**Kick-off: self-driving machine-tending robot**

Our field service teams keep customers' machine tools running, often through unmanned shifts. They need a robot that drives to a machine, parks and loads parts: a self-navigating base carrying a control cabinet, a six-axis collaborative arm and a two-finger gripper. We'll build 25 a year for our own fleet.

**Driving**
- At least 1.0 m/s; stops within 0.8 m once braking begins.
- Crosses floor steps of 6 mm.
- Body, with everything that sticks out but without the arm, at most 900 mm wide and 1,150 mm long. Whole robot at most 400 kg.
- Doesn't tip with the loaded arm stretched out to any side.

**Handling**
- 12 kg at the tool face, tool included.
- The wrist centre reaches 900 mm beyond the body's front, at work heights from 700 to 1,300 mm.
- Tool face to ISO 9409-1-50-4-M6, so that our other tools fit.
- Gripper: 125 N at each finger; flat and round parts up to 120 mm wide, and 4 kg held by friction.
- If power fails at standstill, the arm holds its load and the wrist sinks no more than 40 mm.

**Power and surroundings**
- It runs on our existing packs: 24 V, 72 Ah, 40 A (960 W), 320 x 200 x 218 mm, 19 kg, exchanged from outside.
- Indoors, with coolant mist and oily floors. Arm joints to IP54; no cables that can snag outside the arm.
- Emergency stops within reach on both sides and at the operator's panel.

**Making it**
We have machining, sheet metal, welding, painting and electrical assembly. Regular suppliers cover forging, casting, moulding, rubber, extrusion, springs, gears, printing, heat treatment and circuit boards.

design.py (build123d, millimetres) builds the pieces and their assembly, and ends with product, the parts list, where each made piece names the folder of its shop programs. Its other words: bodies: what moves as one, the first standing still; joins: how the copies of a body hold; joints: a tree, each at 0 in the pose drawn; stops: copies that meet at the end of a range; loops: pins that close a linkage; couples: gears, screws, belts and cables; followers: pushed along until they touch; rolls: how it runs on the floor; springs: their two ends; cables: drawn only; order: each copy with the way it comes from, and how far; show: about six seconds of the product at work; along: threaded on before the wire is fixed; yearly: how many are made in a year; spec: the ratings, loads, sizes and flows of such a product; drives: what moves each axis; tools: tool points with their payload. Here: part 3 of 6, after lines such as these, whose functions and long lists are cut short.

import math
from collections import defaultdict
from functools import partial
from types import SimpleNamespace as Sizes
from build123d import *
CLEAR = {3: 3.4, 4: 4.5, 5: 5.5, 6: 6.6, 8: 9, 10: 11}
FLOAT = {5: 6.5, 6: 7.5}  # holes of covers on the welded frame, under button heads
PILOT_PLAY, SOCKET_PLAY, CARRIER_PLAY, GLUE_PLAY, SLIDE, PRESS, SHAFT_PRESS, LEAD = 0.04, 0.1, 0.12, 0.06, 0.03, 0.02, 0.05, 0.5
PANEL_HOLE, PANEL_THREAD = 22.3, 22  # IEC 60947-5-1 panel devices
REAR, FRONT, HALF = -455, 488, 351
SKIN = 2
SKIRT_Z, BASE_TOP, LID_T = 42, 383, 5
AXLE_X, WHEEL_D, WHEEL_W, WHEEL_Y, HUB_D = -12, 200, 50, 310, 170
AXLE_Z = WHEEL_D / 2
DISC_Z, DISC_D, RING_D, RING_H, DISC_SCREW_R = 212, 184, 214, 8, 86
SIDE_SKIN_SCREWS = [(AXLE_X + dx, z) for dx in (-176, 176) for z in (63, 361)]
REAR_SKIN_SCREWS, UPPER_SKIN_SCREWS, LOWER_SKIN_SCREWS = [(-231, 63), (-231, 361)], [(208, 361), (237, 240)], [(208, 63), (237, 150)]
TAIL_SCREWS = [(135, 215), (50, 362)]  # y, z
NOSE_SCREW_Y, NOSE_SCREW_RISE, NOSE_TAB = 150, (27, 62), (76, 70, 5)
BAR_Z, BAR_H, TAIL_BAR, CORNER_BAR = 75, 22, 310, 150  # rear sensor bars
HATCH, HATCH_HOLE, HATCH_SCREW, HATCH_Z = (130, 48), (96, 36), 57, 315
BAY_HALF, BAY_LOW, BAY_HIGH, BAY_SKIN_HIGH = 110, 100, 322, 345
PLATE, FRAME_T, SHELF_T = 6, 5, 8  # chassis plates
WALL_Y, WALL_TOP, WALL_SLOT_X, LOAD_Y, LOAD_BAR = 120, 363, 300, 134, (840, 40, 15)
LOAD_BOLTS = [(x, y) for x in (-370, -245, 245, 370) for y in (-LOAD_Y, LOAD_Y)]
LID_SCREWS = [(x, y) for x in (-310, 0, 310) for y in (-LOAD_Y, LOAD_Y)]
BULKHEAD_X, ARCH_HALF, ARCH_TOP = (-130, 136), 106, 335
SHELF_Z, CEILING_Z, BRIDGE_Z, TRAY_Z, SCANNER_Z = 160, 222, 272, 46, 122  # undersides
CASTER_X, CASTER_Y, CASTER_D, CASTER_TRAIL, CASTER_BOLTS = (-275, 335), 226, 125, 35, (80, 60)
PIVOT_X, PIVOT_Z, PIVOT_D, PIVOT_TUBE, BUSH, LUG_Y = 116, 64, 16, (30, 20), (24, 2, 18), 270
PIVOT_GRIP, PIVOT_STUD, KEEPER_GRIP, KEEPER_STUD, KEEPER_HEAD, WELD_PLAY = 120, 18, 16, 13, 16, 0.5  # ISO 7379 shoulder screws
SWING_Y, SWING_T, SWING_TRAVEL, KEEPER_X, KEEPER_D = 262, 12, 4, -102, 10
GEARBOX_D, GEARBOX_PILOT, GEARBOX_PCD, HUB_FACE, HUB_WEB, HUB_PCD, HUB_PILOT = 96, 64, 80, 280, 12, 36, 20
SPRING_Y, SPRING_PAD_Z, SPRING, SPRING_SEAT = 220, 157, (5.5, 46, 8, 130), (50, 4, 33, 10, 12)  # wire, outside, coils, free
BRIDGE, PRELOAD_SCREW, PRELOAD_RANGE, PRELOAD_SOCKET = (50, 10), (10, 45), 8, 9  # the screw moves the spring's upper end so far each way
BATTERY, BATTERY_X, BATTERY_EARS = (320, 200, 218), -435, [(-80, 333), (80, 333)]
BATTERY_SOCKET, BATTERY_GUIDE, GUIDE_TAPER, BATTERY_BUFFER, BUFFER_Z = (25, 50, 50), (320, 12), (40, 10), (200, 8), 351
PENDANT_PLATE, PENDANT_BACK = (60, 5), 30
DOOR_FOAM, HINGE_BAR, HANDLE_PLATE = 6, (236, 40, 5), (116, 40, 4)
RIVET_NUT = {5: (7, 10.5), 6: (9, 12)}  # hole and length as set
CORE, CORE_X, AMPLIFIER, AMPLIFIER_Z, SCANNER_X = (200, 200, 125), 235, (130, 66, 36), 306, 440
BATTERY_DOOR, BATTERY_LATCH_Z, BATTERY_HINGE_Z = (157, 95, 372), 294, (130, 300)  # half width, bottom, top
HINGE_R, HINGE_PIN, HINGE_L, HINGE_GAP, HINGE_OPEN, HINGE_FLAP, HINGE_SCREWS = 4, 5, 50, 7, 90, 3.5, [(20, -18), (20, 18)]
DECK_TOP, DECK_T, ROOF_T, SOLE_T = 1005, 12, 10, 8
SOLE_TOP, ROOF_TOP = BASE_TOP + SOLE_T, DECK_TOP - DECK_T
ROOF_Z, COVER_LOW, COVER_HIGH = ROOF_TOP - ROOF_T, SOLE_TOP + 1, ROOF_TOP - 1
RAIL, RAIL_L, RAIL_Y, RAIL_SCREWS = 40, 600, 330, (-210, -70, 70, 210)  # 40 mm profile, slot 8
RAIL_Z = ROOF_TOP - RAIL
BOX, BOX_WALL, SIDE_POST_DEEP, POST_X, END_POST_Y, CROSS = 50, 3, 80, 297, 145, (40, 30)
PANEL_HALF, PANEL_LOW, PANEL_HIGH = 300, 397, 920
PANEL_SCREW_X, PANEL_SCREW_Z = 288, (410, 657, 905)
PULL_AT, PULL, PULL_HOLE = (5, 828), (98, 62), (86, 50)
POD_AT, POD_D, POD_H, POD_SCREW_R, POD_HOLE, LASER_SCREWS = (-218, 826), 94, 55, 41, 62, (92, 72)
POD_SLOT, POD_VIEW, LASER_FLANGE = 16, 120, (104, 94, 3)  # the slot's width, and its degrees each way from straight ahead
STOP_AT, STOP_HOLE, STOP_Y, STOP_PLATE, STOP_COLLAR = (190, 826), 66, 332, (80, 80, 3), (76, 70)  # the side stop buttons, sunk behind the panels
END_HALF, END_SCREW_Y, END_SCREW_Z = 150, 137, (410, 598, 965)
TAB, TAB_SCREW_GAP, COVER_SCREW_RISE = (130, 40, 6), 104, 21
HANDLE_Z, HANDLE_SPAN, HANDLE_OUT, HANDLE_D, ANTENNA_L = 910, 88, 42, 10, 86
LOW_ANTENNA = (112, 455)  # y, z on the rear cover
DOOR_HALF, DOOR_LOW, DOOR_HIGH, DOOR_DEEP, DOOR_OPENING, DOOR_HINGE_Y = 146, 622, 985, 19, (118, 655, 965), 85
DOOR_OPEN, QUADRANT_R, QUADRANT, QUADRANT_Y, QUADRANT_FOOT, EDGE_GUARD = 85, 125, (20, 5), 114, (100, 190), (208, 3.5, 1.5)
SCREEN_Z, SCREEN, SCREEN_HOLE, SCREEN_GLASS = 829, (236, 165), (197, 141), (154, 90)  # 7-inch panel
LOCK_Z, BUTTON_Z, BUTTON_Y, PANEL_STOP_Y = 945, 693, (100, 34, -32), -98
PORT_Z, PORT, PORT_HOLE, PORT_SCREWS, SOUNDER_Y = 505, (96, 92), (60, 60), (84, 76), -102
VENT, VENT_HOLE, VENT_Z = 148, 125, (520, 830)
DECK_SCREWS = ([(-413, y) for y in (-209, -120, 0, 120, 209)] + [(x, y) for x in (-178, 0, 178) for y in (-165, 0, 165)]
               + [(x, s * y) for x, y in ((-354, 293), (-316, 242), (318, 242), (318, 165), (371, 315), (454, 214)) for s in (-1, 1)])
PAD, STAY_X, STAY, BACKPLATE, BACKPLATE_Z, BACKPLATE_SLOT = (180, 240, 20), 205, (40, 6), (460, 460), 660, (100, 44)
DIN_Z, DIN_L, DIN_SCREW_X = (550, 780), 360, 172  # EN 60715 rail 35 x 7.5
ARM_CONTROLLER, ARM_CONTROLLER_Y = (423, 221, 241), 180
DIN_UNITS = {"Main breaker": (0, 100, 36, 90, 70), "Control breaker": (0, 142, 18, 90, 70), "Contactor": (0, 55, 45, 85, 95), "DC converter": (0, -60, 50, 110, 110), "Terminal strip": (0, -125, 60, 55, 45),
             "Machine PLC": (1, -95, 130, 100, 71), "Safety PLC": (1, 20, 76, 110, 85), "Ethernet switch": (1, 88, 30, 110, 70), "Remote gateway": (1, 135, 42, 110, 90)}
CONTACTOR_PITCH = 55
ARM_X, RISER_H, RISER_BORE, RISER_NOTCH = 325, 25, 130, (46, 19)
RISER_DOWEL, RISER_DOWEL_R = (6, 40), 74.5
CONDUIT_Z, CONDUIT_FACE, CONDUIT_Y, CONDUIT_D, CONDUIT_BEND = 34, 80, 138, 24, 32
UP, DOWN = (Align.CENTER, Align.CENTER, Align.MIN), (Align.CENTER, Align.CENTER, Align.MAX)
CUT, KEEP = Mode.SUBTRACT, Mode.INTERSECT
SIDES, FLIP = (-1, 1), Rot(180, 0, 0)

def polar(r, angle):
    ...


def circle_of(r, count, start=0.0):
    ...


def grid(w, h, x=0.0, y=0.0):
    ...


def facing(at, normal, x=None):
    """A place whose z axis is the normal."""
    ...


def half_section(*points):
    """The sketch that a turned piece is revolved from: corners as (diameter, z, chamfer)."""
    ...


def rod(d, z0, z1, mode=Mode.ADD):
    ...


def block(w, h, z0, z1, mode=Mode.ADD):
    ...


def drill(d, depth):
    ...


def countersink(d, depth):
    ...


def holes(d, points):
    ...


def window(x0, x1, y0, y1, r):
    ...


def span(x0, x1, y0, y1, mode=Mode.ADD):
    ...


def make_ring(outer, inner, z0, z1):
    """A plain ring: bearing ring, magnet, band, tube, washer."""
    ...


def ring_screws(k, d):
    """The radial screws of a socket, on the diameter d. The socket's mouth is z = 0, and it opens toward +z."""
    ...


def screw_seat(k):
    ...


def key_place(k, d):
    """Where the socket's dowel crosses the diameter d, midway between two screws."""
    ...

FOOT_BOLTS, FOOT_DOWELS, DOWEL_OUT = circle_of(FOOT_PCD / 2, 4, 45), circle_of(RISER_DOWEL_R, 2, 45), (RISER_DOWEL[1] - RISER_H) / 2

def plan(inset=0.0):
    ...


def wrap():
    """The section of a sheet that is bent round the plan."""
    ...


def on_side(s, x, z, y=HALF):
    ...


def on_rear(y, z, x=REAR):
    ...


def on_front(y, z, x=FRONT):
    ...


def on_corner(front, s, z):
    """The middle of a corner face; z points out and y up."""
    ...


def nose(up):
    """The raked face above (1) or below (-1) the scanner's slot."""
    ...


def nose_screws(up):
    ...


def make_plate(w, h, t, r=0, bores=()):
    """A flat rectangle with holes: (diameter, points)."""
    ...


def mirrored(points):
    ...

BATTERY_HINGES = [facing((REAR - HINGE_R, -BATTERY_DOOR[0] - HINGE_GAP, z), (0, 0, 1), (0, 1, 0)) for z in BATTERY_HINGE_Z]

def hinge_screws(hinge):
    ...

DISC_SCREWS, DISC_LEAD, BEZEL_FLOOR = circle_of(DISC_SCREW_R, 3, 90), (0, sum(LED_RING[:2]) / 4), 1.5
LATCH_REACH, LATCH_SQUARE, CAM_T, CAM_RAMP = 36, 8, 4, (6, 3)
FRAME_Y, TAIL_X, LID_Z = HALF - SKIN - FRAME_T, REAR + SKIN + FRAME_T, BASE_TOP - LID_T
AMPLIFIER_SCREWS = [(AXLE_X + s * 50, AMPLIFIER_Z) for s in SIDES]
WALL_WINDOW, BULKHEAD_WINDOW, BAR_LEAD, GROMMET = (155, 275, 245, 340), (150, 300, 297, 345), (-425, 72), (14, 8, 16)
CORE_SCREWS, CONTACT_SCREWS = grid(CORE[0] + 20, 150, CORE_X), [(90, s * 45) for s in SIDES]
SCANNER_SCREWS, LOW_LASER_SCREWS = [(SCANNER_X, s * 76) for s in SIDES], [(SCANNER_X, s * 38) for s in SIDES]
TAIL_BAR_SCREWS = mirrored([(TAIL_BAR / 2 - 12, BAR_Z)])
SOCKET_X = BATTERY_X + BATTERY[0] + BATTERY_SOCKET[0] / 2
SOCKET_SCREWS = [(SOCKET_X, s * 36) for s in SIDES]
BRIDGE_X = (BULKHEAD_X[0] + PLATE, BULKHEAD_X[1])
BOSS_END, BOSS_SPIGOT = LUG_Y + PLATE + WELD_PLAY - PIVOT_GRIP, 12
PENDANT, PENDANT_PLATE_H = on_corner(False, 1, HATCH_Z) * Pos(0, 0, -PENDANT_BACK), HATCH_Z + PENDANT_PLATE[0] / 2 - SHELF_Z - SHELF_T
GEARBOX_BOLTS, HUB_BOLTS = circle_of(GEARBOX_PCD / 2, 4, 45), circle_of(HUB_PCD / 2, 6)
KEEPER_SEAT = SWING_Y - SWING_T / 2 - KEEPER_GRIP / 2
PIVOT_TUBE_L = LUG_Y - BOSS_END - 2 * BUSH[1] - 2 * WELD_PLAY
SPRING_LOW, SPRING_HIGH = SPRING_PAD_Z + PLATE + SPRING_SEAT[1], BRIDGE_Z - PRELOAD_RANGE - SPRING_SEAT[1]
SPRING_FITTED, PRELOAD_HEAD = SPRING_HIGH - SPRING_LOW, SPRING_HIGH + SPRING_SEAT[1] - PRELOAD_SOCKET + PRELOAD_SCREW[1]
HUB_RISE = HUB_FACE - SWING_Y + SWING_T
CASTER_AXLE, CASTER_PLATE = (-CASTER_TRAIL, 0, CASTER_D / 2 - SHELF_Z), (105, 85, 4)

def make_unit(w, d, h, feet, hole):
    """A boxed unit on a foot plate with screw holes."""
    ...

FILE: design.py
def make_scanner():
    with BuildPart() as scanner:
        add(make_unit(96, 130, 56, [(0, y) for x, y in SCANNER_SCREWS], CLEAR[5]))
        revolve(half_section((0, 56), (84, 56), (104, 100), (104, 112, 4), (0, 112)), Axis.Z)
    return scanner.part


def make_low_laser():
    with BuildPart() as laser:
        add(make_unit(58, 56, 38, [(0, y) for x, y in LOW_LASER_SCREWS], CLEAR[5]))
        revolve(half_section((0, 38), (56, 38), (48, 72, 3), (0, 72)), Axis.Z)
    return laser.part


def make_charging_contacts():
    with BuildPart() as contacts:
        add(make_plate(50, 110, 5, 4, [(CLEAR[5], [(0, y) for x, y in CONTACT_SCREWS])]))
        with Locations(*[(0, s * 20) for s in SIDES]):
            block(44, 22, 5, 12)
    return contacts.part


def make_tail_bar():
    with BuildPart() as bar:
        block(TAIL_BAR, BAR_H, 0, SKIN)
        with Locations((0, 1)):
            block(196, 12, -16, 0)
        with Locations(*[(y, 0) for y, z in TAIL_BAR_SCREWS]):
            rod(CLEAR[3], 0, SKIN, CUT)
        with GridLocations(80, 1, 3, 1):
            rod(8, SKIN - 0.6, SKIN, CUT)
    return bar.part


def make_corner_bar():
    with BuildPart() as bar:
        block(CORNER_BAR, BAR_H, -SKIN, 0)
        block(CORNER_BAR + 8, BAR_H + 16, -SKIN - 8, -SKIN)
        with GridLocations(50, 1, 3, 1):
            drill(8, 0.6)
    return bar.part


def barbs(w, h, sheet):
    """Catches above and below a body that is pushed into a panel of this thickness."""
    with BuildSketch(Plane.YZ) as catch:
        for s in SIDES:
            Polygon((s * h / 2, -sheet), (s * (h / 2 + 0.8), -sheet), (s * h / 2, -sheet - 5), align=None)
    return extrude(catch.sketch, w / 2, both=True, mode=Mode.PRIVATE)


def make_hatch():
    return make_plate(*HATCH, SKIN, 4, [(CLEAR[5], mirrored([(HATCH_SCREW, 0)]))])


def make_rivet_nut(d):
    """Flush with the wall. The collar that it forms behind the wall when it is set is left out"""
    hole, length = RIVET_NUT[d]
    with BuildPart() as nut:
        revolve(half_section((d + 0.3, 0), (hole + 0.04, 0), (hole + 0.04, -length, LEAD), (d, -length), (d, -4), (d + 0.3, -4)), Axis.Z)
    return nut.part


def make_stop_body():
    with BuildPart() as body:
        revolve(half_section((0, -42), (PANEL_THREAD, -42), (PANEL_THREAD, 0), (42, 0), (42, 12, 4), (16.1, 12), (16.1, 2), (0, 2)), Axis.Z)
    return body.part


def make_pendant_socket():
    with BuildPart() as socket:
        revolve(half_section((0, -25), (PANEL_THREAD, -25), (PANEL_THREAD, 0), (30, 0), (30, 3, 1), (24, 3), (24, 14, 1), (18, 14), (18, 4), (0, 4)), Axis.Z)
    return socket.part


def make_stop_head():
    with BuildPart() as head:
        revolve(half_section((0, 2), (16, 2), (16, 15), (30, 15), (38, 20), (38, 32, 3), (0, 32)), Axis.Z)
    return head.part


def make_hinge_leaf(moving):
    """The pin is the z axis; x points toward the door and y outward."""
    reach, half, middle = 26, HINGE_L / 2, 9
    with BuildPart() as leaf:
        for z0, z1 in [(-middle, middle)] if moving else [(-half, -middle - 0.2), (middle + 0.2, half)]:
            with BuildSketch(Plane.XY.offset(z0)):
                Circle(HINGE_R - 0.2 * moving)
                span(0, reach, *((-2, 0) if moving else (-HINGE_R, HINGE_FLAP - HINGE_R)))
                if not moving:
                    span(-3, 0, 0, HINGE_GAP)
            extrude(amount=z1 - z0)
        rod(HINGE_PIN + 0.1 * moving, -half, half, CUT if moving else Mode.ADD)
        if not moving:
            with BuildSketch():
                span(-3, 0, HINGE_R + 0.2, HINGE_GAP)
            extrude(amount=half, both=True)
            with Locations(*[p * Pos(0, 0, HINGE_FLAP) for p in hinge_screws(Pos())]):
                countersink(3, HINGE_FLAP)
    return leaf.part


def make_latch_body(w, h, depth):
    with BuildPart() as body:
        add(make_plate(w, h, 5, 8))
        rod(PANEL_THREAD, 0.2 - depth, 0)
        rod(12.1, -depth, 5, CUT)
        rod(18.2, 1, 5, CUT)
    return body.part


def make_latch_spindle(depth):
    with BuildPart() as spindle:
        revolve(half_section((0, -depth), (12, -depth), (12, 1), (18, 1), (18, 6, 1), (0, 6)), Axis.Z)
        block(LATCH_SQUARE, LATCH_SQUARE, -depth - CAM_T, -depth)
        block(3, 18, 3, 6, CUT)
        rod(5, -depth - CAM_T, 5 - depth, CUT)
    return spindle.part


# ================================================================ cabinet: welded frame
# It is welded in a fixture. All its threads and rivet nuts' holes are drilled afterwards, from one jig that stands on the roof plate, so they lie true to each other.
POST_Y = HALF - SKIN - SIDE_POST_DEEP / 2
SIDE_POST_L, END_POST_L, BEAM_L = RAIL_Z - SOLE_TOP, ROOF_Z - SOLE_TOP, 2 * POST_X - BOX
CROSS_Y = RAIL_Y - RAIL / 2 - 1
CONTROLLER_SCREWS = grid(ARM_CONTROLLER[0] + 21, 160)
DECK_RAIL_SCREWS = [(x, s * RAIL_Y) for x in RAIL_SCREWS for s in SIDES]
ARM_BOLTS = [(ARM_X + x, y) for x, y in FOOT_BOLTS]
BACKPLATE_SCREWS = grid(2 * STAY_X, BACKPLATE[1] - 40)


def make_box_tube(w, h, length, bores=()):
    """Along z from 0; bores are (diameter, x, side, z), through the wall that faces side * y."""
    with BuildPart() as tube:
        with BuildSketch():
            RectangleRounded(w, h, BOX_WALL + 1)
            RectangleRounded(w - 2 * BOX_WALL, h - 2 * BOX_WALL, 1, mode=CUT)
        extrude(amount=length)
        for d, x, s, z in bores:
            with Locations(on_side(s, x, z, h / 2)):
                drill(d, BOX_WALL + 1)
    return tube.part


def make_side_post():
    """Drilled in both narrow faces, so that one piece serves all four corners."""
    return make_box_tube(BOX, SIDE_POST_DEEP, SIDE_POST_L, [(RIVET_NUT[6][0], PANEL_SCREW_X - POST_X, s, z - SOLE_TOP) for s in SIDES for z in PANEL_SCREW_Z])


def make_end_post():
    return make_box_tube(BOX, BOX, END_POST_L, [(RIVET_NUT[5][0], END_SCREW_Y - END_POST_Y, s, z - SOLE_TOP) for s in SIDES for z in END_SCREW_Z])


def make_side_beam():
    return make_box_tube(BOX, BOX, BEAM_L, [(RIVET_NUT[6][0], RAIL_Y - (HALF - SKIN - BOX / 2), 1, x + BEAM_L / 2) for x in RAIL_SCREWS])


def make_cross_beam():
    return make_box_tube(*CROSS, 2 * CROSS_Y)


def make_pad_beam():
    return make_box_tube(*CROSS, CROSS_Y - PAD[1] / 2)


def make_sole_plate():
    with BuildPart() as sole:
        with BuildSketch():
            add(plan())
            for box in ((-200, 200, -112, -18), (-220, 220, -305, -160), (-190, 190, 30, 305), (-385, -270, -105, 105), (270, 415, -105, 105)):
                window(*box, 20)
            holes(CLEAR[10], LOAD_BOLTS)
            holes(6, [(x, y + ARM_CONTROLLER_Y) for x, y in CONTROLLER_SCREWS])
        extrude(amount=SOLE_T)
    return sole.part


def make_roof_plate():
    with BuildPart() as roof:
        with BuildSketch():
            add(plan(SKIN + TAB[2]))
            for s in SIDES:
                span(-RAIL_L / 2 - 1, RAIL_L / 2 + 1, s * CROSS_Y, s * HALF, CUT)
                for x0, x1 in ((-268, -191), (-165, -13), (13, 165)):
                    window(x0, x1, s * 13, s * 152, 15)
                    window(x0, x1, s * 178, s * 288, 15)
                window(191, 268, s * 178, s * 288, 15)
                window(-398, -325, s * 13, s * 195, 15)
            holes(6, DECK_SCREWS)
            holes(CLEAR[10], ARM_BOLTS)
            holes(CONDUIT_D - 4, [(ARM_X, CONDUIT_Y)])
        extrude(amount=ROOF_T)
    return roof.part


def make_arm_pad():
    return make_plate(*PAD, 0, [(10, FOOT_BOLTS)])


GUSSET = (FRONT - SKIN - BOX - ARM_X - 10, 150)


def make_gusset():
    with BuildPart() as gusset:
        with BuildSketch():
            Polygon((0, 0), (-GUSSET[0], 0), (-GUSSET[0], -PAD[2]), (-15, -GUSSET[1]), (0, -GUSSET[1]), align=None)
        extrude(amount=PLATE)
    return gusset.part


def make_cover_tab():
    return make_plate(*TAB, 0, [(6, [(s * TAB_SCREW_GAP / 2, COVER_SCREW_RISE + 1 - TAB[1] / 2) for s in SIDES])])


def make_stay():
    return make_plate(STAY[0], END_POST_L, STAY[1], 0, [(6, [(0, BACKPLATE_Z + z - SOLE_TOP - END_POST_L / 2) for x, z in BACKPLATE_SCREWS if x > 0])])


def make_backplate():
    with BuildPart() as plate:
        with BuildSketch():
            RectangleRounded(*BACKPLATE, 5)
            SlotOverall(*BACKPLATE_SLOT, mode=CUT)
            holes(CLEAR[6], BACKPLATE_SCREWS)
            holes(CLEAR[5], [(s * DIN_SCREW_X, z - BACKPLATE_Z) for s in SIDES for z in DIN_Z])
        extrude(amount=SKIN)
    return plate.part


# ================================================================ cabinet: deck and covers
def make_deck():
    with BuildPart() as deck:
        with BuildSketch():
            add(plan())
            holes(CLEAR[10], ARM_BOLTS)
            holes(CONDUIT_D + 1, [(ARM_X, CONDUIT_Y)])
            holes(RISER_DOWEL[0] + SLIDE, [(ARM_X + x, y) for x, y in FOOT_DOWELS])
        extrude(amount=DECK_T)
        with Locations(*[(*p, DECK_T) for p in DECK_SCREWS + DECK_RAIL_SCREWS]):
            countersink(6, DECK_T)
    return deck.part


def rail_section():
    with BuildSketch() as section:
        RectangleRounded(RAIL, RAIL, 3)
        with PolarLocations(0, 4):
            Polygon((21, 4.1), (16, 4.1), (16, 10), (13, 10), (7.5, 4.5), (7.5, -4.5), (13, -10), (16, -10), (16, -4.1), (21, -4.1), align=None, mode=CUT)
        Circle(3.4, mode=CUT)
    return section.sketch


def make_rail():
    with BuildPart() as rail:
        extrude(Plane.YZ * rail_section(), RAIL_L / 2, both=True)
        with Locations(*[(x, 0) for x in RAIL_SCREWS]):
            rod(FLOAT[6], -RAIL, RAIL, CUT)
    return rail.part


def cover_screws(front, s):
    return [on_corner(front, s, z) * Pos(k * TAB_SCREW_GAP / 2, 0) for z in (COVER_LOW + COVER_SCREW_RISE, COVER_HIGH - COVER_SCREW_RISE) for k in SIDES]


def make_corner_cover(front, s):
    way = 1 if front else -1
    with BuildPart() as cover:
        extrude(Pos(0, 0, COVER_LOW) * wrap(), COVER_HIGH - COVER_LOW)
        with Locations((way * (PANEL_HALF + 2 + 150), s * (END_HALF + 2 + 150))):
            block(300, 300, 0, DECK_TOP, KEEP)
        with Locations(*cover_screws(front, s)):
            drill(FLOAT[6], 2 * SKIN)
        if not front:
            with Locations(on_corner(front, s, HANDLE_Z)):
                drill(CLEAR[6], 2 * SKIN)
                with GridLocations(HANDLE_SPAN, 1, 2, 1):
                    drill(CLEAR[5], 2 * SKIN)
    return cover.part

PANEL_SCREWS, END_SCREWS = mirrored([(PANEL_SCREW_X, z) for z in PANEL_SCREW_Z]), mirrored([(END_SCREW_Y, z) for z in END_SCREW_Z])
POD_SCREWS = circle_of(POD_SCREW_R, 4, 45)


def make_side_panel():
    with BuildPart() as panel:
        with BuildSketch() as face:
            span(-PANEL_HALF, PANEL_HALF, PANEL_LOW, PANEL_HIGH)
            fillet(face.vertices(), 2)
            holes(FLOAT[6], PANEL_SCREWS)
            holes(STOP_HOLE, [STOP_AT])
            with Locations(PULL_AT):
                RectangleRounded(*PULL_HOLE, 3, mode=CUT)
            with Locations(POD_AT):
                Circle(POD_HOLE / 2, mode=CUT)
                holes(CLEAR[3], POD_SCREWS + grid(*LASER_SCREWS))
        extrude(amount=SKIN)
    return panel.part


def make_stop_plate():
    return make_plate(*STOP_PLATE, 0, [(PANEL_HOLE, [(0, 0)])])


def make_stop_collar():
    """A slice of tube between side panel and stop plate. It sinks the button, whose head would otherwise stand in the side laser's view."""
    return make_ring(*STOP_COLLAR, 0, HALF - SKIN - STOP_Y)


DOOR_HINGES = [facing((REAR - HINGE_R, s * DOOR_HINGE_Y, DOOR_LOW - HINGE_GAP), (0, -1, 0), (0, 0, 1)) for s in SIDES]


def make_end_cover(front):
    with BuildPart() as cover:
        with BuildSketch() as face:
            span(-END_HALF, END_HALF, COVER_LOW, COVER_HIGH)
            fillet(face.vertices(), 2)
            holes(FLOAT[5], END_SCREWS)
            if front:
                with Locations(*[(0, z) for z in VENT_Z]):
                    Rectangle(VENT_HOLE, VENT_HOLE, mode=CUT)
            else:
                window(-DOOR_OPENING[0], DOOR_OPENING[0], *DOOR_OPENING[1:], 6)
                holes(CLEAR[3], [(p.position.Y, p.position.Z) for hinge in DOOR_HINGES for p in hinge_screws(hinge)])
                with Locations((0, PORT_Z)):
                    RectangleRounded(*PORT_HOLE, 3, mode=CUT)
                holes(CLEAR[4], grid(*PORT_SCREWS, 0, PORT_Z))
                holes(PANEL_HOLE, [(SOUNDER_Y, PORT_Z)])
                holes(CLEAR[6], [LOW_ANTENNA])
        extrude(amount=SKIN)
    return cover.part


DOOR_Z, DOOR_X = (DOOR_LOW + DOOR_HIGH) / 2, REAR - HINGE_R - DOOR_DEEP


HINGE_BAR_Z = DOOR_OPENING[1] - 4 - HINGE_BAR[1] / 2


def make_hinge_bar():
    """Backs the rear cover between the posts, where the open door bears on its hinges."""
    return make_plate(*HINGE_BAR, 0, [(3, [(p.position.Y, p.position.Z - HINGE_BAR_Z) for hinge in DOOR_HINGES for p in hinge_screws(hinge)])])


def make_handle_plate():
    return make_plate(*HANDLE_PLATE, 5, [(CLEAR[5], mirrored([(HANDLE_SPAN / 2, 0)])), (CLEAR[6], [(0, 0)])])


def make_operator_door():
    """A pan with four flanges and open corners; its face is z = 0, and x points to the robot's right."""
    w, h, bend = DOOR_HALF, (DOOR_HIGH - DOOR_LOW) / 2, 2 * SKIN
    with BuildPart() as door:
        for view, half, run in ((Plane.XZ, w, h - bend - 1), (Plane.YZ, h, w - bend - 1)):
            with BuildSketch(view) as channel:
                Polygon((-half, -DOOR_DEEP), (SKIN - half, -DOOR_DEEP), (SKIN - half, -SKIN), (half - SKIN, -SKIN), (half - SKIN, -DOOR_DEEP), (half, -DOOR_DEEP), (half, 0), (-half, 0), align=None)
                fillet(channel.vertices().group_by(Axis.Y)[-1], bend)
                fillet([v for v in channel.vertices() if round(v.Y, 3) == -SKIN], bend - SKIN)
            extrude(amount=run, both=True)
        with BuildSketch():
            with Locations((0, SCREEN_Z - DOOR_Z)):
                Rectangle(*SCREEN_HOLE)
            with Locations((0, LOCK_Z - DOOR_Z), *[(-y, BUTTON_Z - DOOR_Z) for y in (*BUTTON_Y, PANEL_STOP_Y)]):
                Circle(PANEL_HOLE / 2)
        extrude(amount=-SKIN, mode=CUT)
    return door.part


DOOR_PIVOT = Pos(REAR - HINGE_R, 0, DOOR_LOW - HINGE_GAP)
# The quadrant's screw meets the end post's back when the door is open
QUADRANT_STOP = math.degrees(math.acos((HINGE_R + SKIN + BOX + KEEPER_HEAD / 2) / QUADRANT_R)) - DOOR_OPEN


def make_quadrant():
    """A stay that curves round the door's hinge, which is the origin; x points into the cabinet and y up. Its foot is welded to the door."""
    (width, t), face = QUADRANT, SKIN - DOOR_DEEP
    with BuildPart() as stay:
        with BuildSketch():
            with BuildLine(mode=Mode.PRIVATE) as sweep_of:
                CenterArc((0, 0), QUADRANT_R, QUADRANT_STOP, 105 - QUADRANT_STOP)
            SlotArc(sweep_of.edge(), width)
            span(face - 2 * width, face, 0, 2 * QUADRANT_R, CUT)
            span(face, face + 15, *QUADRANT_FOOT)
            holes(8, [polar(QUADRANT_R, QUADRANT_STOP)])
        extrude(amount=t)
    return stay.part


def make_edge_guard():
    """Grips the sill over which the door's cables lie; the sill's top is y = 0."""
    length, legs, wall = EDGE_GUARD
    with BuildPart() as guard:
        with BuildSketch():
            with Locations((0, (wall - legs) / 2)):
                RectangleRounded(SKIN + 2 * wall, legs + wall, 1)
            span(0.1 - SKIN / 2, SKIN / 2 - 0.1, -legs, 0, CUT)
        extrude(amount=length / 2, both=True)
    return guard.part


def make_door_gasket():
    """Squeezed by a third by the door's flanges; open at the bottom."""
    with BuildPart() as gasket:
        with BuildSketch():
            span(-DOOR_HALF - 2, DOOR_HALF + 2, DOOR_LOW, DOOR_HIGH + 2)
            span(4 - DOOR_HALF, DOOR_HALF - 4, DOOR_LOW, DOOR_HIGH - 6, CUT)
        extrude(amount=DOOR_FOAM)
    return gasket.part


def make_laser_guard():
    """x points forward: the laser sees out from below, through straight ahead, to above."""
    with BuildPart() as guard:
        rod(POD_D, 0, POD_H)
        fillet(guard.edges().sort_by(Axis.Z)[-1], 4)
        rod(POD_D - 6, 0, POD_H - 3, CUT)
        with Locations(*POD_SCREWS):
            rod(8, 0, 14)
            rod(2.3, 0, 12, CUT)
        with BuildSketch(Plane.XZ.rotated((0, 0, -POD_VIEW))), Locations((POD_D / 2, POD_H / 2)):
            Rectangle(12, POD_SLOT)
        revolve(axis=Axis.Z, revolution_arc=2 * POD_VIEW, mode=CUT)
        with Locations(*[Rot(0, 0, s * POD_VIEW) * facing((POD_D / 2 + 1, 0, POD_H / 2), (1, 0, 0)) for s in SIDES]):
            drill(POD_SLOT, 7)
    return guard.part


# ================================================================ cabinet: bought fittings and electrics
def make_side_laser():
    with BuildPart() as laser:
        add(Pos(0, 0, -LASER_FLANGE[2]) * make_plate(*LASER_FLANGE, 6, [(CLEAR[3], POD_SCREWS), (3, grid(*LASER_SCREWS))]))
        block(48, 48, -40, -LASER_FLANGE[2])
        revolve(half_section((0, 0), (56, 0), (48, 44, 3), (0, 44)), Axis.Z)
    return laser.part


def make_pull():
    w, h = PULL_HOLE[0] - 0.4, PULL_HOLE[1] - 0.4
    with BuildPart() as pull:
        add(make_plate(*PULL, 3, 6))
        add(Pos(0, 0, -20) * make_plate(w, h, 20, 3))
        add(barbs(30, h, SKIN))
        add(Pos(0, 0, -18) * make_plate(w - 3, h - 3, 18, 2), mode=CUT)
        add(Pos(0, -8, 0) * make_plate(w - 8, h - 20, 3, 4), mode=CUT)
    return pull.part


def make_handle():
    with BuildPart() as handle:
        with BuildLine() as way:
            FilletPolyline(*[(s * HANDLE_SPAN / 2, 0, z) for s, z in ((-1, 0), (-1, HANDLE_OUT), (1, HANDLE_OUT), (1, 0))], radius=16)
        with BuildSketch(), Locations((-HANDLE_SPAN / 2, 0)):
            Circle(HANDLE_D / 2)
        sweep(path=way.line)
        with GridLocations(HANDLE_SPAN, 1, 2, 1):
            rod(5, 0, 12, CUT)
    return handle.part


def make_antenna():
    with BuildPart() as antenna:
        rod(6, -12, 0)
        rod(11, 0, 26)
        with Locations(facing((0, 0, 20), (0, 1, 0))):
            Cone(4.6, 3.6, ANTENNA_L, align=UP)
    return antenna.part


def make_nut(d, flats, height):
    with BuildPart() as nut:
        with BuildSketch():
            RegularPolygon(flats / 2, 6, major_radius=False)
            Circle(d / 2, mode=CUT)
        extrude(amount=height)
    return nut.part


SCREEN_CLAMPS = [Rot(0, 0, a) * Pos(x, SCREEN_HOLE[1] / 2 - 0.5, -SKIN) for a in (0, 180) for x in (-70, 70)]


def make_touchscreen():
    with BuildPart() as screen:
        add(make_plate(*SCREEN, 5, 5))
        block(SCREEN_HOLE[0] - 1, SCREEN_HOLE[1] - 1, -40, 0)
        block(*SCREEN_GLASS, 4, 5, CUT)
        with Locations((0, -62)), GridLocations(44, 1, 3, 1):  # function keys
            block(14, 8, 4.5, 5, CUT)
        with Locations(*[p * Pos(0, -2.5) for p in SCREEN_CLAMPS]):
            block(10, 5, -16, -10, CUT)
    return screen.part


def make_screen_clamp():
    with BuildPart() as clamp:
        with BuildSketch(Plane.YZ):
            span(0, 7, -16, 0)
            span(-5, 0, -16, -10)
        extrude(amount=5, both=True)
    return clamp.part


def make_push_button():
    with BuildPart() as button:
        revolve(half_section((0, -42), (PANEL_THREAD, -42), (PANEL_THREAD, 0), (29, 0), (29, 9, 1.5), (23, 9), (23, 13, 1.5), (0, 13)), Axis.Z)
    return button.part


LEGEND_T = 1


def make_legend_plate():
    with BuildPart() as plate:
        with BuildSketch():
            with Locations((0, 27)):
                RectangleRounded(44, 20, 2)
            span(-12, 12, 0, 20)
            Circle(15)
            Circle(PANEL_HOLE / 2, mode=CUT)
        extrude(amount=LEGEND_T)
    return plate.part


def make_service_port():
    with BuildPart() as port:
        add(make_plate(*PORT, 4, 6, [(CLEAR[4], grid(*PORT_SCREWS))]))
        add(make_plate(72, PORT[1] - 4, 20, 6))
        add(Pos(0, 0, -25) * make_plate(PORT_HOLE[0] - 1, PORT_HOLE[1] - 1, 25, 3))
        with Locations((-14, 14), (14, 14), (0, -18)):  # sockets
            block(17, 15, 8, 20, CUT)
        with Locations(*[(s * 24, PORT[1] / 2 + 1) for s in SIDES]):  # the lid's hinge
            block(12, 6, 10, 20)
        with Locations(*[facing((s * 24, PORT[1] / 2 + 1.5, 20), (1, 0, 0)) for s in SIDES]):
            Cylinder(3, 12)
        with Locations((0, -PORT[1] / 2)):  # the catch's keeper
            block(20, 4, 14, 20)
    return port.part


def make_port_lid():
    with BuildPart() as lid:
        add(Pos(0, 0, 20) * make_plate(72, PORT[1] - 4, 14, 6))
        add(Pos(0, 0, 20) * make_plate(68, PORT[1] - 8, 12, 4), mode=CUT)
        with Locations((0, PORT[1] / 2 + 1)):  # hinge
            block(35, 6, 20, 24)
        with Locations((0, -PORT[1] / 2 - 1)):  # catch
            block(16, 6, 20, 30)
    return lid.part


def make_sounder():
    with BuildPart() as sounder:
        revolve(half_section((0, -25), (PANEL_THREAD, -25), (PANEL_THREAD, 0), (54, 0), (54, 14), (46, 26), (30, 34), (22, 34), (22, 26), (0, 26)), Axis.Z)
    return sounder.part


def make_vent(depth):
    body = VENT_HOLE - 0.4
    with BuildPart() as vent:
        add(make_plate(VENT, VENT, 6, 6))
        block(body, body, -depth, 0)
        add(barbs(40, body, SKIN))
        block(body - 3, body - 3, -depth, 0, CUT)
        with GridLocations(1, 13, 1, 9):
            block(body - 10, 7, 0, 6, CUT)
        if depth > 40:
            rod(46, -depth, -depth + 30)
            with PolarLocations(0, 2, angular_range=180):
                block(body, 5, -depth, -depth + 5)
    return vent.part


def make_arm_controller():
    return make_unit(*ARM_CONTROLLER, CONTROLLER_SCREWS, CLEAR[6])


DIN_H = 7.5


def make_din_rail():
    half = [(0, 0), (13.5, 0), (13.5, DIN_H - 1), (17.5, DIN_H - 1), (17.5, DIN_H), (12.5, DIN_H), (12.5, 1), (0, 1)]
    with BuildPart() as rail:
        with BuildSketch(Plane.YZ):
            Polygon(*half[1:-1], *[(-y, z) for y, z in reversed(half[1:-1])], align=None)
        extrude(amount=DIN_L / 2, both=True)
        with GridLocations(2 * DIN_SCREW_X, 1, 2, 1):
            rod(CLEAR[5], 0, 1, CUT)
    return rail.part


def make_din_unit(name):
    """Stands on the rail's face, with a catch behind each lip and terminals above and below its front."""
    _, _, w, h, d = DIN_UNITS[name]
    with BuildPart() as unit:
        with BuildSketch(Plane.YZ):
            span(-h / 2, h / 2, 0, d - 15)
            span(12 - h / 2, h / 2 - 12, 0, d)
            for s in SIDES:
                Polygon(*[(s * y, z) for y, z in ((17.6, 0), (17.6, -1), (16.9, -1), (17.6, -4), (18.8, -4), (18.8, 0))], align=None)
        extrude(amount=w / 2, both=True)
    return unit.part


# ================================================================ where each copy goes, and in which order
PLACES, BODIES, JOINS, ORDER = defaultdict(list), defaultdict(list, chassis=[]), [], []
JOINTS, COUPLES, DRIVES, LOOPS, STOPS, FOLLOWERS, SPRINGS, CABLES = [], [], [], [], [], [], [], []
X, Y, Z = Vector(1, 0, 0), Vector(0, 1, 0), Vector(0, 0, 1)
HAND = {-1: "right", 1: "left"}


def point(place, *p):
    return [round(v, 4) for v in (place * Pos(*p)).position]


def way(place, *d):
    return (place * Pos(*(d or (0, 0, 1)))).position - place.position


def copy_of(piece, place, body):
    PLACES[piece].append(place)
    BODIES[body].append(name := f"{piece}-{len(PLACES[piece])}")
    return name


def copies(piece, shape):
    return [place * shape for place in PLACES[piece]]


def join(name, kind, *others):
    JOINS.extend([name, other, kind] for other in others)
    return name


def hinge(name, on, moves, place, **more):
    JOINTS.append({"name": name, "type": "hinge", "on": on, "moves": moves, "at": point(place, 0, 0, 0), "axis": list(way(place)), **more})


class Bench:
    """A sub-assembly: its copies go on one body unless told otherwise, each from its own +z unless told otherwise."""

    def __init__(self, name, body):
        self.name, self.body, self.steps = name, body, []

    def step(self, names, come, travel):
        self.steps.append({"put": names, "from": list(come.normalized()), "travel": travel} if self.steps else {"put": names})

    def put(self, piece, place, come=None, travel=40, body=None):
        name = copy_of(piece, place, body or self.body)
        self.step([name], come or way(place), travel)
        return name

    def unit(self, parts, come, travel=40):
        names = [copy_of(*part) for part in parts]
        self.step(names, come, travel)
        return names

    def screws(self, piece, places, body=None, travel=None):
        travel = travel or float(piece.rpartition("x")[2]) + 2
        by_way = defaultdict(list)
        for place in places:
            by_way[tuple(round(v, 5) for v in way(place))].append(copy_of(piece, place, body or self.body))
        for come, names in by_way.items():
            self.step(names, Vector(*come), travel)
        return [name for names in by_way.values() for name in names]

    def dowel(self, size, place, into, body=None):
        """Pressed down the place's z axis until its tip lies at the place."""
        return join(self.put("Dowel {}x{}".format(*size), place, travel=size[1] + 5, body=body), "press", into)

    def key(self, k, mouth, spigot):
        self.dowel(k.key, mouth * key_place(k, screw_seat(k) - 1 - 2 * k.key[1]), spigot)

    def take(self, other, come, travel=40):
        ORDER.append({"group": other.name, "steps": other.steps})
        self.step(["@" + other.name], come, travel)

    def plug(self, other, k, mouth, body, come=1):
        """Pushes a spigot into its socket, or the socket over it, and closes the joint with screws and band."""
        self.take(other, way(mouth) * come, k.depth + 20)
        self.screws(f"Countersunk screw M{k.screw}x{k.length}", [mouth * p for p in ring_screws(k, screw_seat(k))], body)
        # The band is slipped over the socket beforehand, and only rolled onto its seat here
        self.steps.append({"put": [copy_of(f"{k.name} band", mouth, body)], "in_place": "opened"})


def upright(s, y, t):
    """For a plate drawn as (x, z), whose outer face lies at y on the side s."""
    return facing((0, y if s > 0 else t - y, 0), (0, -1, 0), (1, 0, 0))


def trailing(s, y, t):
    """As upright, with the plate's x pointing to the rear."""
    return Rot(0, 0, 180) * upright(-s, y, t)


def across(x, s=1, t=0):
    """For a plate drawn as (y, z), from x forward; s = -1 turns it over."""
    return facing((x + t * (s < 0), 0, 0), (s, 0, 0), (0, s, 0))


def level(z, s, t):
    """For a plate drawn on the left side; s = -1 turns it over to the right."""
    return Pos(0, 0, z) if s > 0 else Pos(0, 0, z + t) * FLIP


# ---------------------------------------------------------------- base
robot = Bench("robot", "chassis")
battery_tray = robot.put("Battery tray", Pos(0, 0, BAY_LOW - PLATE))
walls = {-1: robot.put("Chassis wall", upright(-1, WALL_Y, PLATE), -Y)}
trays = [battery_tray, robot.put("Core tray", Pos(0, 0, TRAY_Z), Y), robot.put("Scanner tray", Pos(0, 0, SCANNER_Z), Y)]
walls[1] = robot.put("Chassis wall", upright(1, WALL_Y, PLATE), Y)
for tray in trays:
    join(tray, "weld", *walls.values())
for s in SIDES:
    join(robot.put("Battery guide", level(BAY_LOW, s, PLATE), Z), "weld", battery_tray)
    join(robot.put("Pivot boss", on_side(s, PIVOT_X, PIVOT_Z, WALL_Y)), "weld", walls[s])
join(robot.put("Tail frame", across(TAIL_X - FRAME_T), -X), "weld", *walls.values())
for s in SIDES:
    box = Bench(f"{HAND[s]} wheel box", "chassis")
    rear = box.put("Bulkhead", across(BULKHEAD_X[0], s, PLATE))
    keeper_lug = box.put("Keeper lug", Pos(BRIDGE_X[0], 0, AXLE_Z) * upright(s, KEEPER_SEAT, SWING_T), X)
    bridge = box.put("Spring bridge", Pos(0, s * SPRING_Y, BRIDGE_Z), X)
    front = box.put("Bulkhead", across(BULKHEAD_X[1], s, PLATE), X)
    pivot_lug = box.put("Pivot lug", Pos(BRIDGE_X[1], 0, PIVOT_Z) * trailing(s, LUG_Y + PLATE, PLATE), -X)
    robot.take(box, s * Y)
    join(rear, "weld", walls[s], keeper_lug, bridge)
    join(front, "weld", walls[s], pivot_lug, bridge)
    shelf = join(robot.put("Rear shelf", level(SHELF_Z, s, SHELF_T), s * Y), "weld", walls[s], rear)
    if s > 0:
        join(robot.put("Pendant plate", PENDANT * Pos(0, 0, -PENDANT_PLATE[1]), Z), "weld", shelf)
    join(robot.put("Front shelf", level(SHELF_Z, s, SHELF_T), s * Y), "weld", walls[s], front)
    join(robot.put("Slot ceiling", level(CEILING_Z, s, 3), s * Y), "weld", walls[s], front)
    join(robot.put("Side frame", upright(s, HALF - SKIN, FRAME_T), s * Y), "weld", rear, front)
    join(robot.put("Load bar", Pos(0, s * LOAD_Y, WALL_TOP)), "weld", walls[s])
    for up in SIDES:
        tab = nose(up) * on_front(s * NOSE_SCREW_Y, up * sum(NOSE_SCREW_RISE) / 2, -SKIN - NOSE_TAB[2])
        join(robot.put("Nose tab", tab), "weld", walls[s])

WHEELS = []
for s in SIDES:
    swing, wheel = f"{HAND[s]} swing arm", f"{HAND[s]} wheel"
    pivot, axle = on_side(s, PIVOT_X, PIVOT_Z, 0), on_side(s, AXLE_X, AXLE_Z, SWING_Y - SWING_T)
    unit = Bench(f"{HAND[s]} drive unit", swing)
    arm = unit.put("Swing arm", Pos(PIVOT_X, 0, PIVOT_Z) * trailing(s, SWING_Y, SWING_T))
    tube_from = BOSS_END + BUSH[1] + WELD_PLAY
    tube = join(unit.put("Pivot tube", pivot * Pos(0, 0, tube_from), -s * Y), "weld", arm)
    join(unit.put("Spring pad", Pos(AXLE_X, s * SPRING_Y, SPRING_PAD_Z)), "weld", arm)
    for end in (Pos(0, 0, tube_from) * FLIP, Pos(0, 0, tube_from + PIVOT_TUBE_L)):
        join(unit.put("Pivot bush", pivot * end), "press", tube)
    motor, output = unit.unit([("Wheel motor", axle, swing), ("Wheel motor output", axle, wheel)], -s * Y)
    unit.screws("Cap screw M6x20", [axle * Pos(*p, SWING_T) for p in GEARBOX_BOLTS])
    unit.put("Spring seat", Pos(AXLE_X, s * SPRING_Y, SPRING_PAD_Z + PLATE))
    spring = unit.put("Wheel spring", Pos(AXLE_X, s * SPRING_Y, SPRING_LOW))
    robot.put("Nut M10", Pos(AXLE_X, s * SPRING_Y, BRIDGE_Z + BRIDGE[1]))
    robot.screws("Hexagon bolt M{}x{}".format(*PRELOAD_SCREW), [Pos(AXLE_X, s * SPRING_Y, PRELOAD_HEAD)])
    robot.put("Spring plate", Pos(AXLE_X, s * SPRING_Y, SPRING_HIGH) * FLIP, travel=20)
    robot.take(unit, -Z, 270)  # jacked up against its spring, which is drawn as fitted
    robot.screws("Pivot screw", [pivot * Pos(0, 0, BOSS_END + PIVOT_GRIP)], travel=250)
    (keeper,) = robot.screws("Keeper screw", [on_side(s, KEEPER_X, AXLE_Z, KEEPER_SEAT + KEEPER_GRIP)], travel=35)
    rim = Bench(f"{HAND[s]} wheel", wheel)
    hub = rim.put("Wheel hub", axle * Pos(0, 0, HUB_RISE))
    tyre = join(rim.put("Tyre", on_side(s, AXLE_X, AXLE_Z, WHEEL_Y), travel=60), "glue", hub)
    robot.take(rim, s * Y, 100)
    robot.screws("Cap screw M6x20", [axle * Pos(*p, HUB_RISE + HUB_WEB) for p in HUB_BOLTS], wheel)
    hinge(f"{HAND[s]} suspension", "chassis", swing, on_side(1, PIVOT_X, PIVOT_Z, s * SWING_Y), range=[-SWING_TRAVEL, SWING_TRAVEL])
    hinge(wheel, swing, wheel, on_side(1, AXLE_X, AXLE_Z, s * WHEEL_Y))
    STOPS += [{"joint": f"{HAND[s]} suspension", "at": k * SWING_TRAVEL, "between": [arm, keeper]} for k in SIDES]
    SPRINGS.append({"copy": spring, "from": [swing, [AXLE_X, s * SPRING_Y, SPRING_LOW]], "to": ["chassis", [AXLE_X, s * SPRING_Y, SPRING_HIGH]]})
    DRIVES.append({"joint": wheel, "by": [motor, output], "rated": 24, "peak": 72, "speed": 690, "brake": True})
    WHEELS.append([wheel, tyre])
    for x, end in zip(CASTER_X, ("rear", "front")):
        caster, name = Pos(x, s * CASTER_Y, SHELF_Z), f"{end} {HAND[s]} caster"
        roll = caster * facing(CASTER_AXLE, (0, 1, 0))
        *_, twin = robot.unit([("Caster plate", caster, "chassis"), ("Caster fork", caster, name), ("Caster wheels", roll, name + " wheels")], -Z, 160)
        robot.screws("Cap screw M8x12", [caster * Pos(*p, -CASTER_PLATE[2]) * FLIP for p in grid(*CASTER_BOLTS)])
        hinge(name, "chassis", name, caster)
        hinge(name + " wheels", name, name + " wheels", roll)
        WHEELS.append([name + " wheels", twin])


def panel_device(bench, parts, place, sheet, body=None):
    """A device that goes through a 22 mm hole, with its nut behind the sheet."""
    names = bench.unit([(piece, place, body or bench.body) for piece in parts], way(place), 50)
    bench.put("Panel nut", place * Pos(0, 0, -sheet) * FLIP, travel=45, body=body)
    return names


def fit_antenna(bench, place, wall=SKIN):
    bench.put("Antenna", place, travel=15)
    bench.put("Antenna nut", place * Pos(0, 0, -wall) * FLIP)


def rivet_nuts(bench, d, places, wall):
    for nut in bench.screws(f"Rivet nut M{d}", places, travel=15):
        join(nut, "crimp", wall)


STOP_BUTTON = ["Stop button", "Stop button head"]
robot.put("Battery socket", Pos(SOCKET_X, 0, BAY_LOW), travel=290)
robot.screws("Button screw M5x8", [Pos(*p, BAY_LOW + 3) for p in SOCKET_SCREWS])
robot.put("Charging contacts", Pos(90, 0, TRAY_Z) * FLIP)
robot.screws("Button screw M5x10", [Pos(*p, TRAY_Z - 5) * FLIP for p in CONTACT_SCREWS])
robot.put("Navigation core", Pos(CORE_X, 0, TRAY_Z + PLATE), travel=340)
robot.screws("Button screw M5x8", [Pos(*p, TRAY_Z + PLATE + 3) for p in CORE_SCREWS])
robot.put("Safety scanner", Pos(SCANNER_X, 0, SCANNER_Z + PLATE), travel=260)
robot.screws("Button screw M5x8", [Pos(*p, SCANNER_Z + PLATE + 3) for p in SCANNER_SCREWS])
robot.put("Low laser", Pos(SCANNER_X, 0, SCANNER_Z) * FLIP, travel=100)
robot.screws("Button screw M5x8", [Pos(*p, SCANNER_Z - 3) * FLIP for p in LOW_LASER_SCREWS])
for s in SIDES:
    robot.put("Wheel amplifier", on_side(-s, AXLE_X, AMPLIFIER_Z, PLATE - WALL_Y), Z, 110)
    robot.screws("Button screw M5x12", [on_side(s, *p, WALL_Y) for p in AMPLIFIER_SCREWS])
    join(robot.put("Grommet", on_side(s, *BAR_LEAD, WALL_Y), travel=15), "snap", walls[s])
panel_device(robot, ["Pendant socket"], PENDANT, PENDANT_PLATE[1])
robot.put("Tail sensor bar", on_rear(0, BAR_Z, REAR + SKIN))
robot.screws("Button screw M3x6", [on_rear(*p) for p in TAIL_BAR_SCREWS])

for up, piece, places in ((1, "Upper front skin", UPPER_SKIN_SCREWS), (-1, "Lower front skin", LOWER_SKIN_SCREWS)):
    robot.put(piece, Pos(), X, 340)
    robot.screws("Skin screw M5x8", nose_screws(up) + [on_side(s, *p) for s in SIDES for p in places])
for s in SIDES:
    skin = Bench(f"{HAND[s]} rear skin", "chassis")
    sheet = skin.put(f"{HAND[s].title()} rear skin", Pos())
    join(skin.put("Corner sensor bar", on_corner(False, s, BAR_Z), -way(on_corner(False, s, BAR_Z))), "glue", sheet)
    if s > 0:
        hatch = on_corner(False, s, HATCH_Z)
        rivet_nuts(skin, 5, [hatch * Pos(k * HATCH_SCREW, 0) for k in SIDES], sheet)
        skin.put("Service hatch", hatch)
        skin.screws("Button screw M5x12", [hatch * Pos(k * HATCH_SCREW, 0, SKIN) for k in SIDES])
    robot.take(skin, way(on_corner(False, s, 0)), 120)
    robot.screws("Skin screw M5x8", [on_side(s, *p) for p in REAR_SKIN_SCREWS] + [on_rear(s * y, z) for y, z in TAIL_SCREWS])
    skin, disc = Bench(f"{HAND[s]} side skin", "chassis"), on_side(s, AXLE_X, DISC_Z)
    sheet = skin.put("Side skin", upright(s, HALF, SKIN))
    join(skin.put("Status light", disc), "glue", sheet)
    bezel = skin.put("Light bezel", disc)
    skin.screws("Nut M3", [disc * Pos(*p, BEZEL_FLOOR) for p in DISC_SCREWS], travel=10)
    skin.screws("Button screw M3x6", [disc * Pos(*p, -SKIN) * FLIP for p in DISC_SCREWS])
    join(skin.put("Light disc", disc * Pos(0, 0, RING_H - SKIN)), "glue", bezel)
    robot.take(skin, s * Y)
    robot.screws("Skin screw M5x8", [on_side(s, *p) for p in SIDE_SKIN_SCREWS])
robot.put("Battery", Pos(BATTERY_X, 0, BAY_LOW), -X, 360)
robot.screws("Button screw M5x8", [on_rear(*p) for p in BATTERY_EARS])


def hang_door(door, sheet, hinges, latch, lock, depth, hooked):
    """A door gets its hinges and its quarter-turn latch. hooked: the cam is on already, and is lifted up behind the frame; if not, the door is swung in."""
    body, turning = door.body, door.body + " latch"
    # The leaves are welded to the door before it is coated, and the hinges are screwed on with the door swung open; the steps show them apart
    leaves = [robot.unit([("Hinge leaf", place, body), ("Hinge base", place, "chassis")], -X) for place in hinges]
    robot.screws("Countersunk screw M3x10", [p * Pos(0, 0, HINGE_FLAP) for place in hinges for p in hinge_screws(place)])
    for leaf, _ in leaves:
        join(leaf, "weld", sheet)
    case, spindle = door.unit([(latch, lock, body), (latch + " spindle", lock, turning)], way(lock))
    door.put("Panel nut", lock * Pos(0, 0, -SKIN) * FLIP)
    ORDER.append({"group": door.name, "steps": door.steps})
    swung = {"turn": {"at": point(hinges[0], 0, 0, 0), "axis": list(way(hinges[0])), "angle": DOOR_OPEN}, "path": [[-120, 0, 0]]}
    robot.steps.append({"put": ["@" + door.name], **({"path": [[0, 0, -LATCH_REACH / 2], [-70, 0, 0]]} if hooked else swung)})
    bench = door if hooked else robot
    bench.put("Latch cam", lock * Pos(0, 0, -depth - CAM_T), X, body=turning)
    bench.screws("Button screw M5x8", [lock * Pos(0, 0, -depth - CAM_T) * FLIP], turning)
    if not hooked:  # through the open side of the cabinet
        bench.steps[-2:] = [{"put": step["put"], "path": [[100, 0, 0], [0, 0, -200], [0, -500, 0]]} for step in bench.steps[-2:]]
    hinge(body, "chassis", body, hinges[0], range=[0, HINGE_OPEN if hooked else DOOR_OPEN], after={turning: 90}, holds_by=leaves[0])
    hinge(turning, body, turning, lock, holds_by=[case, spindle])  # the stops inside the latch, a quarter turn apart, are left out
    return leaves[0][1]


BATTERY_DOOR_X = REAR - HINGE_R - SKIN
BATTERY_LATCH_DEPTH, DOOR_LOCK_DEPTH = TAIL_X - BATTERY_DOOR_X, REAR + SKIN - DOOR_X
door = Bench("battery door", "battery door")
sheet = door.put("Battery door", on_rear(0, sum(BATTERY_DOOR[1:]) / 2, REAR - HINGE_R))
join(door.put("Door buffer", on_rear(0, BUFFER_Z, REAR - HINGE_R + DOOR_FOAM), X), "glue", sheet)
base = hang_door(door, sheet, BATTERY_HINGES, "Battery latch", on_rear(0, BATTERY_LATCH_Z, BATTERY_DOOR_X), BATTERY_LATCH_DEPTH, True)
STOPS.append({"joint": door.body, "at": HINGE_OPEN, "between": [sheet, base]})
robot.put("Base lid", Pos(0, 0, LID_Z))
robot.screws("Countersunk screw M5x16", [Pos(*p, BASE_TOP) for p in LID_SCREWS])

# ---------------------------------------------------------------- cabinet
frame = Bench("cabinet frame", "chassis")
sole = frame.put("Sole plate", Pos(0, 0, BASE_TOP))
posts = {(e, s): join(frame.put("Side post", Pos(e * POST_X, s * POST_Y, SOLE_TOP) * Rot(0, 0, 90 - 90 * e)), "weld", sole) for e in SIDES for s in SIDES}
ends = {(x, s): join(frame.put("End post", Pos(x, s * END_POST_Y, SOLE_TOP) * Rot(0, 0, 90 * s)), "weld", sole) for x in (REAR + SKIN + BOX / 2, FRONT - SKIN - BOX / 2) for s in SIDES}
stays = [join(frame.put("Backplate stay", on_side(-1, e * STAY_X, SOLE_TOP + END_POST_L / 2, -SKIN - STAY[1]), Z), "weld", sole) for e in SIDES]
for front in (False, True):
    for s in SIDES:
        join(frame.put("Cover tab", on_corner(front, s, SOLE_TOP + TAB[1] / 2) * Pos(0, 0, -SKIN - TAB[2])), "weld", sole)
beams = {s: join(frame.put("Side beam", facing((-s * BEAM_L / 2, s * (HALF - SKIN - BOX / 2), RAIL_Z - BOX / 2), (s, 0, 0), (0, s, 0)), s * Y, 60), "weld", posts[-1, s], posts[1, s])
         for s in SIDES}
top = Bench("cabinet roof", "chassis")
roof = top.put("Roof plate", Pos(0, 0, ROOF_Z))
pad = join(top.put("Arm pad", Pos(ARM_X, 0, ROOF_Z - PAD[2]), -Z), "weld", roof)
beam_x = POST_X - (BOX - CROSS[0]) / 2
join(top.put("Cross beam", on_side(1, -beam_x, ROOF_Z - CROSS[1] / 2, -CROSS_Y), -Z), "weld", roof, posts[-1, -1], posts[-1, 1])
for s in SIDES:
    join(top.put("Pad beam", on_side(s, beam_x, ROOF_Z - CROSS[1] / 2, PAD[1] / 2), -Z), "weld", roof, posts[1, s])
    join(top.put("Gusset", Pos(FRONT - SKIN - BOX, 0, ROOF_Z) * upright(s, PAD[1] / 2 + PLATE, PLATE), -Z), "weld", roof, pad, ends[FRONT - SKIN - BOX / 2, s])
    for front in (False, True):
        join(top.put("Cover tab", on_corner(front, s, COVER_HIGH - COVER_SCREW_RISE - (COVER_SCREW_RISE + 1 - TAB[1] / 2)) * Pos(0, 0, -SKIN - TAB[2])), "weld", roof)
frame.take(top, Z, 160)
join(roof, "weld", *ends.values(), *stays)
for (e, s), post in posts.items():
    rivet_nuts(frame, 6, [on_side(s, e * PANEL_SCREW_X, z, HALF - SKIN) for z in PANEL_SCREW_Z], post)
for (x, s), post in ends.items():
    rivet_nuts(frame, 5, [(on_front if x > 0 else on_rear)(s * END_SCREW_Y, z) * Pos(0, 0, -SKIN) for z in END_SCREW_Z], post)
for s, beam in beams.items():
    rivet_nuts(frame, 6, [Pos(x, s * RAIL_Y, RAIL_Z) for x in RAIL_SCREWS], beam)
robot.take(frame, Z)
robot.screws("Cap screw M10x25", [Pos(*p, SOLE_TOP) for p in LOAD_BOLTS], travel=120)

controller = Pos(0, ARM_CONTROLLER_Y, SOLE_TOP)
robot.put("Arm controller", controller, Y, 300)
robot.screws("Button screw M6x10", [controller * Pos(*p, 3) for p in CONTROLLER_SCREWS])
panel, back = Bench("backplate", "chassis"), on_side(-1, 0, BACKPLATE_Z, 0)
panel.put("Backplate", back * Pos(0, 0, -SKIN))
rails = [panel.put("DIN rail", on_side(-1, 0, z, 0)) for z in DIN_Z]
rail_screws = [on_side(-1, s * DIN_SCREW_X, z, 1) for s in SIDES for z in DIN_Z]
panel.screws("Button screw M5x10", rail_screws)
panel.screws("Nut M5", [place * Pos(0, 0, -1 - SKIN) * FLIP for place in rail_screws], travel=12)
for piece, (row, x, *_) in DIN_UNITS.items():
    for k in range(2 if piece == "Contactor" else 1):
        join(panel.put(piece, on_side(-1, x - k * CONTACTOR_PITCH, DIN_Z[row], DIN_H)), "snap", rails[row])
robot.take(panel, -Y, 380)
robot.screws("Button screw M6x10", [back * Pos(*p) for p in BACKPLATE_SCREWS])

for s in SIDES:
    robot.put("Accessory rail", Pos(0, s * RAIL_Y, RAIL_Z + RAIL / 2))
robot.put("Deck", Pos(0, 0, ROOF_TOP))
robot.screws("Countersunk screw M6x20", [Pos(*p, DECK_TOP) for p in DECK_SCREWS])

robot.screws("Countersunk screw M6x65", [Pos(*p, DECK_TOP) for p in DECK_RAIL_SCREWS])

cover = Bench("rear cover", "chassis")
sheet = cover.put("Rear cover", across(REAR))
join(cover.put("Hinge bar", on_rear(0, HINGE_BAR_Z, REAR + SKIN + HINGE_BAR[2]), X), "weld", sheet)
join(cover.put("Door gasket", across(REAR - DOOR_FOAM), -X), "glue", sheet)
join(cover.put("Edge guard", facing((REAR + SKIN / 2, 0, DOOR_OPENING[1]), (0, -1, 0), (1, 0, 0)), Z, 10), "clamp", sheet)
cover.unit([(piece, on_rear(0, PORT_Z), "chassis") for piece in ("Service port", "Service port lid")], -X)
cover.screws("Button screw M4x12", [on_rear(0, PORT_Z) * Pos(*p, 4) for p in grid(*PORT_SCREWS)])
cover.screws("Nut M4", [on_rear(0, PORT_Z) * Pos(*p, -SKIN) * FLIP for p in grid(*PORT_SCREWS)], travel=12)
panel_device(cover, ["Sounder"], on_rear(SOUNDER_Y, PORT_Z), SKIN)
fit_antenna(cover, on_rear(*LOW_ANTENNA))
robot.take(cover, -X)
robot.screws("Button screw M5x12", [on_rear(*p) for p in END_SCREWS])
door, screen = Bench("operator door", "operator door"), on_rear(0, SCREEN_Z, DOOR_X)
sheet = door.put("Operator door", on_rear(0, DOOR_Z, DOOR_X))
for s in SIDES:
    join(door.put("Door quadrant", DOOR_PIVOT * upright(s, QUADRANT_Y, QUADRANT[1]), X), "weld", sheet)
case, _ = door.unit([("Touchscreen", screen, door.body), ("Touchscreen glass", screen * Pos(0, 0, 4), door.body)], -X, 50)
for place in SCREEN_CLAMPS:
    join(door.put("Screen clamp", screen * place, way(screen * place, 0, 1, 0), 6), "clamp", case)
for colour, y in zip(("Green", "Yellow", "Red"), BUTTON_Y):
    door.put("Legend plate", on_rear(y, BUTTON_Z, DOOR_X))
    panel_device(door, [f"{colour} button"], on_rear(y, BUTTON_Z, DOOR_X - LEGEND_T), SKIN + LEGEND_T)
door.put("Stop disc", on_rear(PANEL_STOP_Y, BUTTON_Z, DOOR_X))
panel_device(door, STOP_BUTTON, on_rear(PANEL_STOP_Y, BUTTON_Z, DOOR_X - LEGEND_T), SKIN + LEGEND_T)
hang_door(door, sheet, DOOR_HINGES, "Door lock", on_rear(0, LOCK_Z, DOOR_X), DOOR_LOCK_DEPTH, False)
for s in SIDES:
    (keeper,) = robot.screws("Keeper screw", [DOOR_PIVOT * on_side(s, *polar(QUADRANT_R, QUADRANT_STOP), QUADRANT_Y + KEEPER_GRIP)], door.body, 35)
    STOPS.append({"joint": door.body, "at": DOOR_OPEN, "between": [keeper, ends[REAR + SKIN + BOX / 2, s]]})

cover = Bench("front cover", "chassis")
sheet = cover.put("Front cover", across(FRONT - SKIN))
for piece, z in zip(("Filter fan", "Outlet filter"), VENT_Z):
    join(cover.put(piece, on_front(0, z), travel=70), "snap", sheet)
robot.take(cover, X, 70)
robot.screws("Button screw M5x12", [on_front(*p) for p in END_SCREWS])
